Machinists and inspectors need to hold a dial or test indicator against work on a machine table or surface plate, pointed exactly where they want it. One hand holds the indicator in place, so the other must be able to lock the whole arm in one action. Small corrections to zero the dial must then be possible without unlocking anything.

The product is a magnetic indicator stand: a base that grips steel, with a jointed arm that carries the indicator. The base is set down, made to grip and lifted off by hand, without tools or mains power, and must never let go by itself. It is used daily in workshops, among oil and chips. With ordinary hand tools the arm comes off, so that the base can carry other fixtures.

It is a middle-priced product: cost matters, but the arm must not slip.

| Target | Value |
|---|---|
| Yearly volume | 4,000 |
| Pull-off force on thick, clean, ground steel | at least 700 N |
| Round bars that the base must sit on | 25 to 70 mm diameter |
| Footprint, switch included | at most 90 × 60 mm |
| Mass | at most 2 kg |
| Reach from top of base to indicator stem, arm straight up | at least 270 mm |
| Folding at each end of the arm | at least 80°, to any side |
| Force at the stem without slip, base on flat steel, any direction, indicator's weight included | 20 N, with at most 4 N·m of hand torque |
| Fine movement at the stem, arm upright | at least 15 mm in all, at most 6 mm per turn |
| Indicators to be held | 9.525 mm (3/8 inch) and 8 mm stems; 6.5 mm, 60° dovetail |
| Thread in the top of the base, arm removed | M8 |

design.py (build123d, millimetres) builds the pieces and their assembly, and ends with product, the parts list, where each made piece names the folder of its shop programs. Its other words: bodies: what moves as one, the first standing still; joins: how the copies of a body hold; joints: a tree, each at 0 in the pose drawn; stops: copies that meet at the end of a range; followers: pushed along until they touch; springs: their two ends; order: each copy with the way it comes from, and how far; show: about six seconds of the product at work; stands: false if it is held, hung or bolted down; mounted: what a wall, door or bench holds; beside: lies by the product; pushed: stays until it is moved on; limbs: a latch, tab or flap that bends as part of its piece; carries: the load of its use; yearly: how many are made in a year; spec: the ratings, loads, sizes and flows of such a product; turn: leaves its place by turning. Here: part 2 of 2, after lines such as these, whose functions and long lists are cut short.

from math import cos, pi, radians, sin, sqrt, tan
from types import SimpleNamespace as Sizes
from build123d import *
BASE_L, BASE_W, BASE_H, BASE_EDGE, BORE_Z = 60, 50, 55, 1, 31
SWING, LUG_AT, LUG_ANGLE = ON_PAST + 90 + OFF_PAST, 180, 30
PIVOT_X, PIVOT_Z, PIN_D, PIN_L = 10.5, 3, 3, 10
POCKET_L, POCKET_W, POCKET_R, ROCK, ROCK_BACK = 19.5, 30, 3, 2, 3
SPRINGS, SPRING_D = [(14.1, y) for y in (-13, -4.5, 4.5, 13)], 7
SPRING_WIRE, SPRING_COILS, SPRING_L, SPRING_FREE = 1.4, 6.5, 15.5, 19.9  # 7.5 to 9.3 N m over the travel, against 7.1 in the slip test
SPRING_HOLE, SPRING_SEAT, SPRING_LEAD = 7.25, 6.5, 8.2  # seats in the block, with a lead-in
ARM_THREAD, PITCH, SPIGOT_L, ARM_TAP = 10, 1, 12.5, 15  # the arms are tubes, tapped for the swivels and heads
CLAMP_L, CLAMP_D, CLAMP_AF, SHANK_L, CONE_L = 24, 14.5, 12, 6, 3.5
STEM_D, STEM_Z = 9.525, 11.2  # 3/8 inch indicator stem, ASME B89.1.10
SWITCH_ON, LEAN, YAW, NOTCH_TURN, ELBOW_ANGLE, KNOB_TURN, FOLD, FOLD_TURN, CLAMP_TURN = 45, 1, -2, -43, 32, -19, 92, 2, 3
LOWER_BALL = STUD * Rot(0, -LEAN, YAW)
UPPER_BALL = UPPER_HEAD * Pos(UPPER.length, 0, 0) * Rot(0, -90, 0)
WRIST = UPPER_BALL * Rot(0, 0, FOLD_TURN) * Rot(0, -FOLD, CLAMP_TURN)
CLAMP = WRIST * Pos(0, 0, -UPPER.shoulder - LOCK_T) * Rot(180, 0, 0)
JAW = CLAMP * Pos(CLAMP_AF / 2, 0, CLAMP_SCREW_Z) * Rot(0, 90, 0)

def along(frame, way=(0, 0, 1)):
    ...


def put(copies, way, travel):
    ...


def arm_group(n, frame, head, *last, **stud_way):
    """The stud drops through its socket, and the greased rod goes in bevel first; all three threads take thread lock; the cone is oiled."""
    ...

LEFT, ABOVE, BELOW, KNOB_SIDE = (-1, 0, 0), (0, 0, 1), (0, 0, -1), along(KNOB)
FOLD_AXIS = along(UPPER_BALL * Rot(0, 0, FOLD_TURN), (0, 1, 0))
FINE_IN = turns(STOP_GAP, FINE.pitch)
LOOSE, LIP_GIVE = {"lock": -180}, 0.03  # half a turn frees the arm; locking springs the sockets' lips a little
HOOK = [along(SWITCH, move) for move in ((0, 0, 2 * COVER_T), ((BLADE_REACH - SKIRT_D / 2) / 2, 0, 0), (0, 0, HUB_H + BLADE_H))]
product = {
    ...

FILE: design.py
    "stops": [
        *[{"joint": "switch", "at": at, "between": ["Switch handle-1", "Cover-1"]} for at in (0, SWING)],
        *[{"joint": "rock", "at": at, "between": ["Lever-1", "Foot-1"]} for at in (-ROCK, ROCK_BACK)],
        {"joint": "fine", "at": FINE_IN, "between": ["Fine screw-1", "Lever-1"]},
        {"joint": "float", "at": 0, "between": ["Tapped wedge-1", "Lower push rod-1"]},
        {"joint": "float", "at": PITCH / 2, "between": ["Knob insert-1", "Thrust washer-1"]},  # further as the knob backs off
        {"joint": "lock", "at": 0, "between": ["Knob insert-1", "Thrust washer-1"]},
    ],
    # Both jaws bend alike, and meet after 185 degrees of the screw
    "limbs": [{"name": "jaw", "of": "Clamp-1", "box": [(0, -CLAMP_D, STEM_Z), (CLAMP_D, CLAMP_D, CLAMP_L + 1)],
               "at": (CLAMP * Pos((CLAMP_AF + STEM_D) / 4, 0, STEM_Z)).position, "axis": along(CLAMP, (0, -1, 0)),
               "range": [0, 1.2], "with": ["Spacer-1"]}],
    "followers": [
        {"joint": "rock", "between": ["Fine screw-1", "Anvil-1"], "toward": -1},
        {"joint": "wedge", "between": ["Thrust washer-1", "Knob insert-1"], "toward": 1},  # no spring: its rod pushes it back until slack
        {"joint": "upper push", "between": ["Upper push rod-1", "Plain wedge-1"], "pushed": True},
        {"joint": "lower push", "between": ["Lower push rod-1", "Tapped wedge-1"], "toward": 1},  # the loosened arm sinks onto its ball
        {"joint": "jaw", "between": ["Spacer-1", "Clamp screw-1"], "toward": -1},
    ],
    "springs": [{"copy": f"Return spring-{k}", "from": ["base", (PIVOT_X + x, y, BASE_H - SPRING_SEAT)],
                 "to": ["lever", (PIVOT_X + x, y, BASE_H - SPRING_SEAT + SPRING_L)]} for k, (x, y) in enumerate(SPRINGS, 1)],
    "order": [
        {"put": ["Separator-1"]},
        put("Near pole-1", (0, -1, 0), 20),
        put("Far pole-1", (0, 1, 0), 20),
        put("Magnet rotor-1", LEFT, 60),  # greased, once the block is welded, machined and painted
        put("Switch handle-1", LEFT, 10),
        {"put": ["Cover-1"], "path": HOOK},
        put("Cover screw-1, Cover screw-2", LEFT, 30),
        {"put": ["Label plate-1"], "path": HOOK},
        put("Anvil-1", ABOVE, 10),
        {"group": "adjuster", "steps": [  # pinned on the bench, free of load; the press stops on the lever's sides; grease keeps the springs in
            {"put": ["Foot-1"]}, put("Mounting screw-1", ABOVE, 15), put("Lever-1", ABOVE, 10),
            put("Pivot pin-1", (0, -1, 0), 20), put("Pivot pin-2", (0, 1, 0), 20),
            put("Return spring-1, Return spring-2, Return spring-3, Return spring-4", BELOW, 20)]},
        put("@adjuster", ABOVE, 15),  # the mounting screw, keyed through the lever, draws it down on the springs: 18 N m
        put("Fine screw-1", ABOVE, 15),  # thread and tip greased
        arm_group("Lower", LOWER_BALL, "Elbow head-1", put("Flange nut-1", BELOW, 12)),
        # The stud goes in until its nut, run up to the thread's end, meets the lever, then a third of a turn back
        put("@Lower", ABOVE, 10),  # the nut takes 20 N m, with the lever held by its sides
        {"group": "bolt", "steps": [{"put": ["Tapped wedge-1"]}, put("Draw bolt-1", -KNOB_SIDE, 60)]},
        put("@bolt", -KNOB_SIDE, 65),
        put("Elbow ring-1", KNOB_SIDE, 45),  # its cones are oiled
        arm_group("Upper", UPPER_BALL, "Elbow head-2", turn={"at": WRIST.position, "axis": FOLD_AXIS, "angle": FOLD}),
        put("@Upper", KNOB_SIDE, 40),
        put("Plain wedge-1", KNOB_SIDE, 30),
        put("Thrust washer-1", KNOB_SIDE, 20),
        {"group": "knob", "steps": [{"put": ["Knob insert-1"]}, put("Knob-1", KNOB_SIDE, 30)]},
        put("@knob", KNOB_SIDE, 20),
        put("Lock washer-1", along(CLAMP), 10),
        put("Clamp-1", along(CLAMP), 10),  # tightened by its flats, while the locked wrist holds the stud
        put("Spacer-1", along(JAW), 10),
        put("Clamp screw-1", along(JAW), 25),
        put("Stem bush-1", ABOVE, 10),
    ],
    "stands": False,  # folded, it stands by itself to 15 degrees; in use its magnet holds it to the machine's table
    "mounted": ["Near pole-1", "Far pole-1"],
    "beside": ["Stem bush-1"],  # supplied with the stand, and slipped into the clamp for a metric indicator
    "carries": [{"on": ["Clamp-1"], "newtons": 3}],  # a dial indicator; with 3 N m on the knob the stretched arm holds over four times that load's moment

    "spec": {
        "grams": 1700,
        "mates": [["Separator-1", "M8"]],
        "loads": [{"on": "Clamp-1", "newtons": 20}],  # the slip test, across the tip of the stretched arm
        "work": [{"drive": "fine", "by": "finger", "out": "rock", "travel": 2},
                 {"drive": "lock", "by": "hand", "out": "wedge", "travel": PITCH, "newtons": 2000}],
    },
    "show": [
        {"move": {"switch": SWING}, "seconds": 0.5},
        {"move": {"switch": 0}, "seconds": 0.5},
        {"move": LOOSE, "seconds": 0.6},
        {"move": {"elbow": 50, "upper swivel": 45, "wrist.turn": 60, "shoulder.turn": 25}, "seconds": 2},
        {"move": {"lock": 0}, "seconds": 0.6},
        {"move": {"fine": FINE_IN}, "seconds": 1},
        {"move": {"fine": -360}, "seconds": 1},
    ],
}
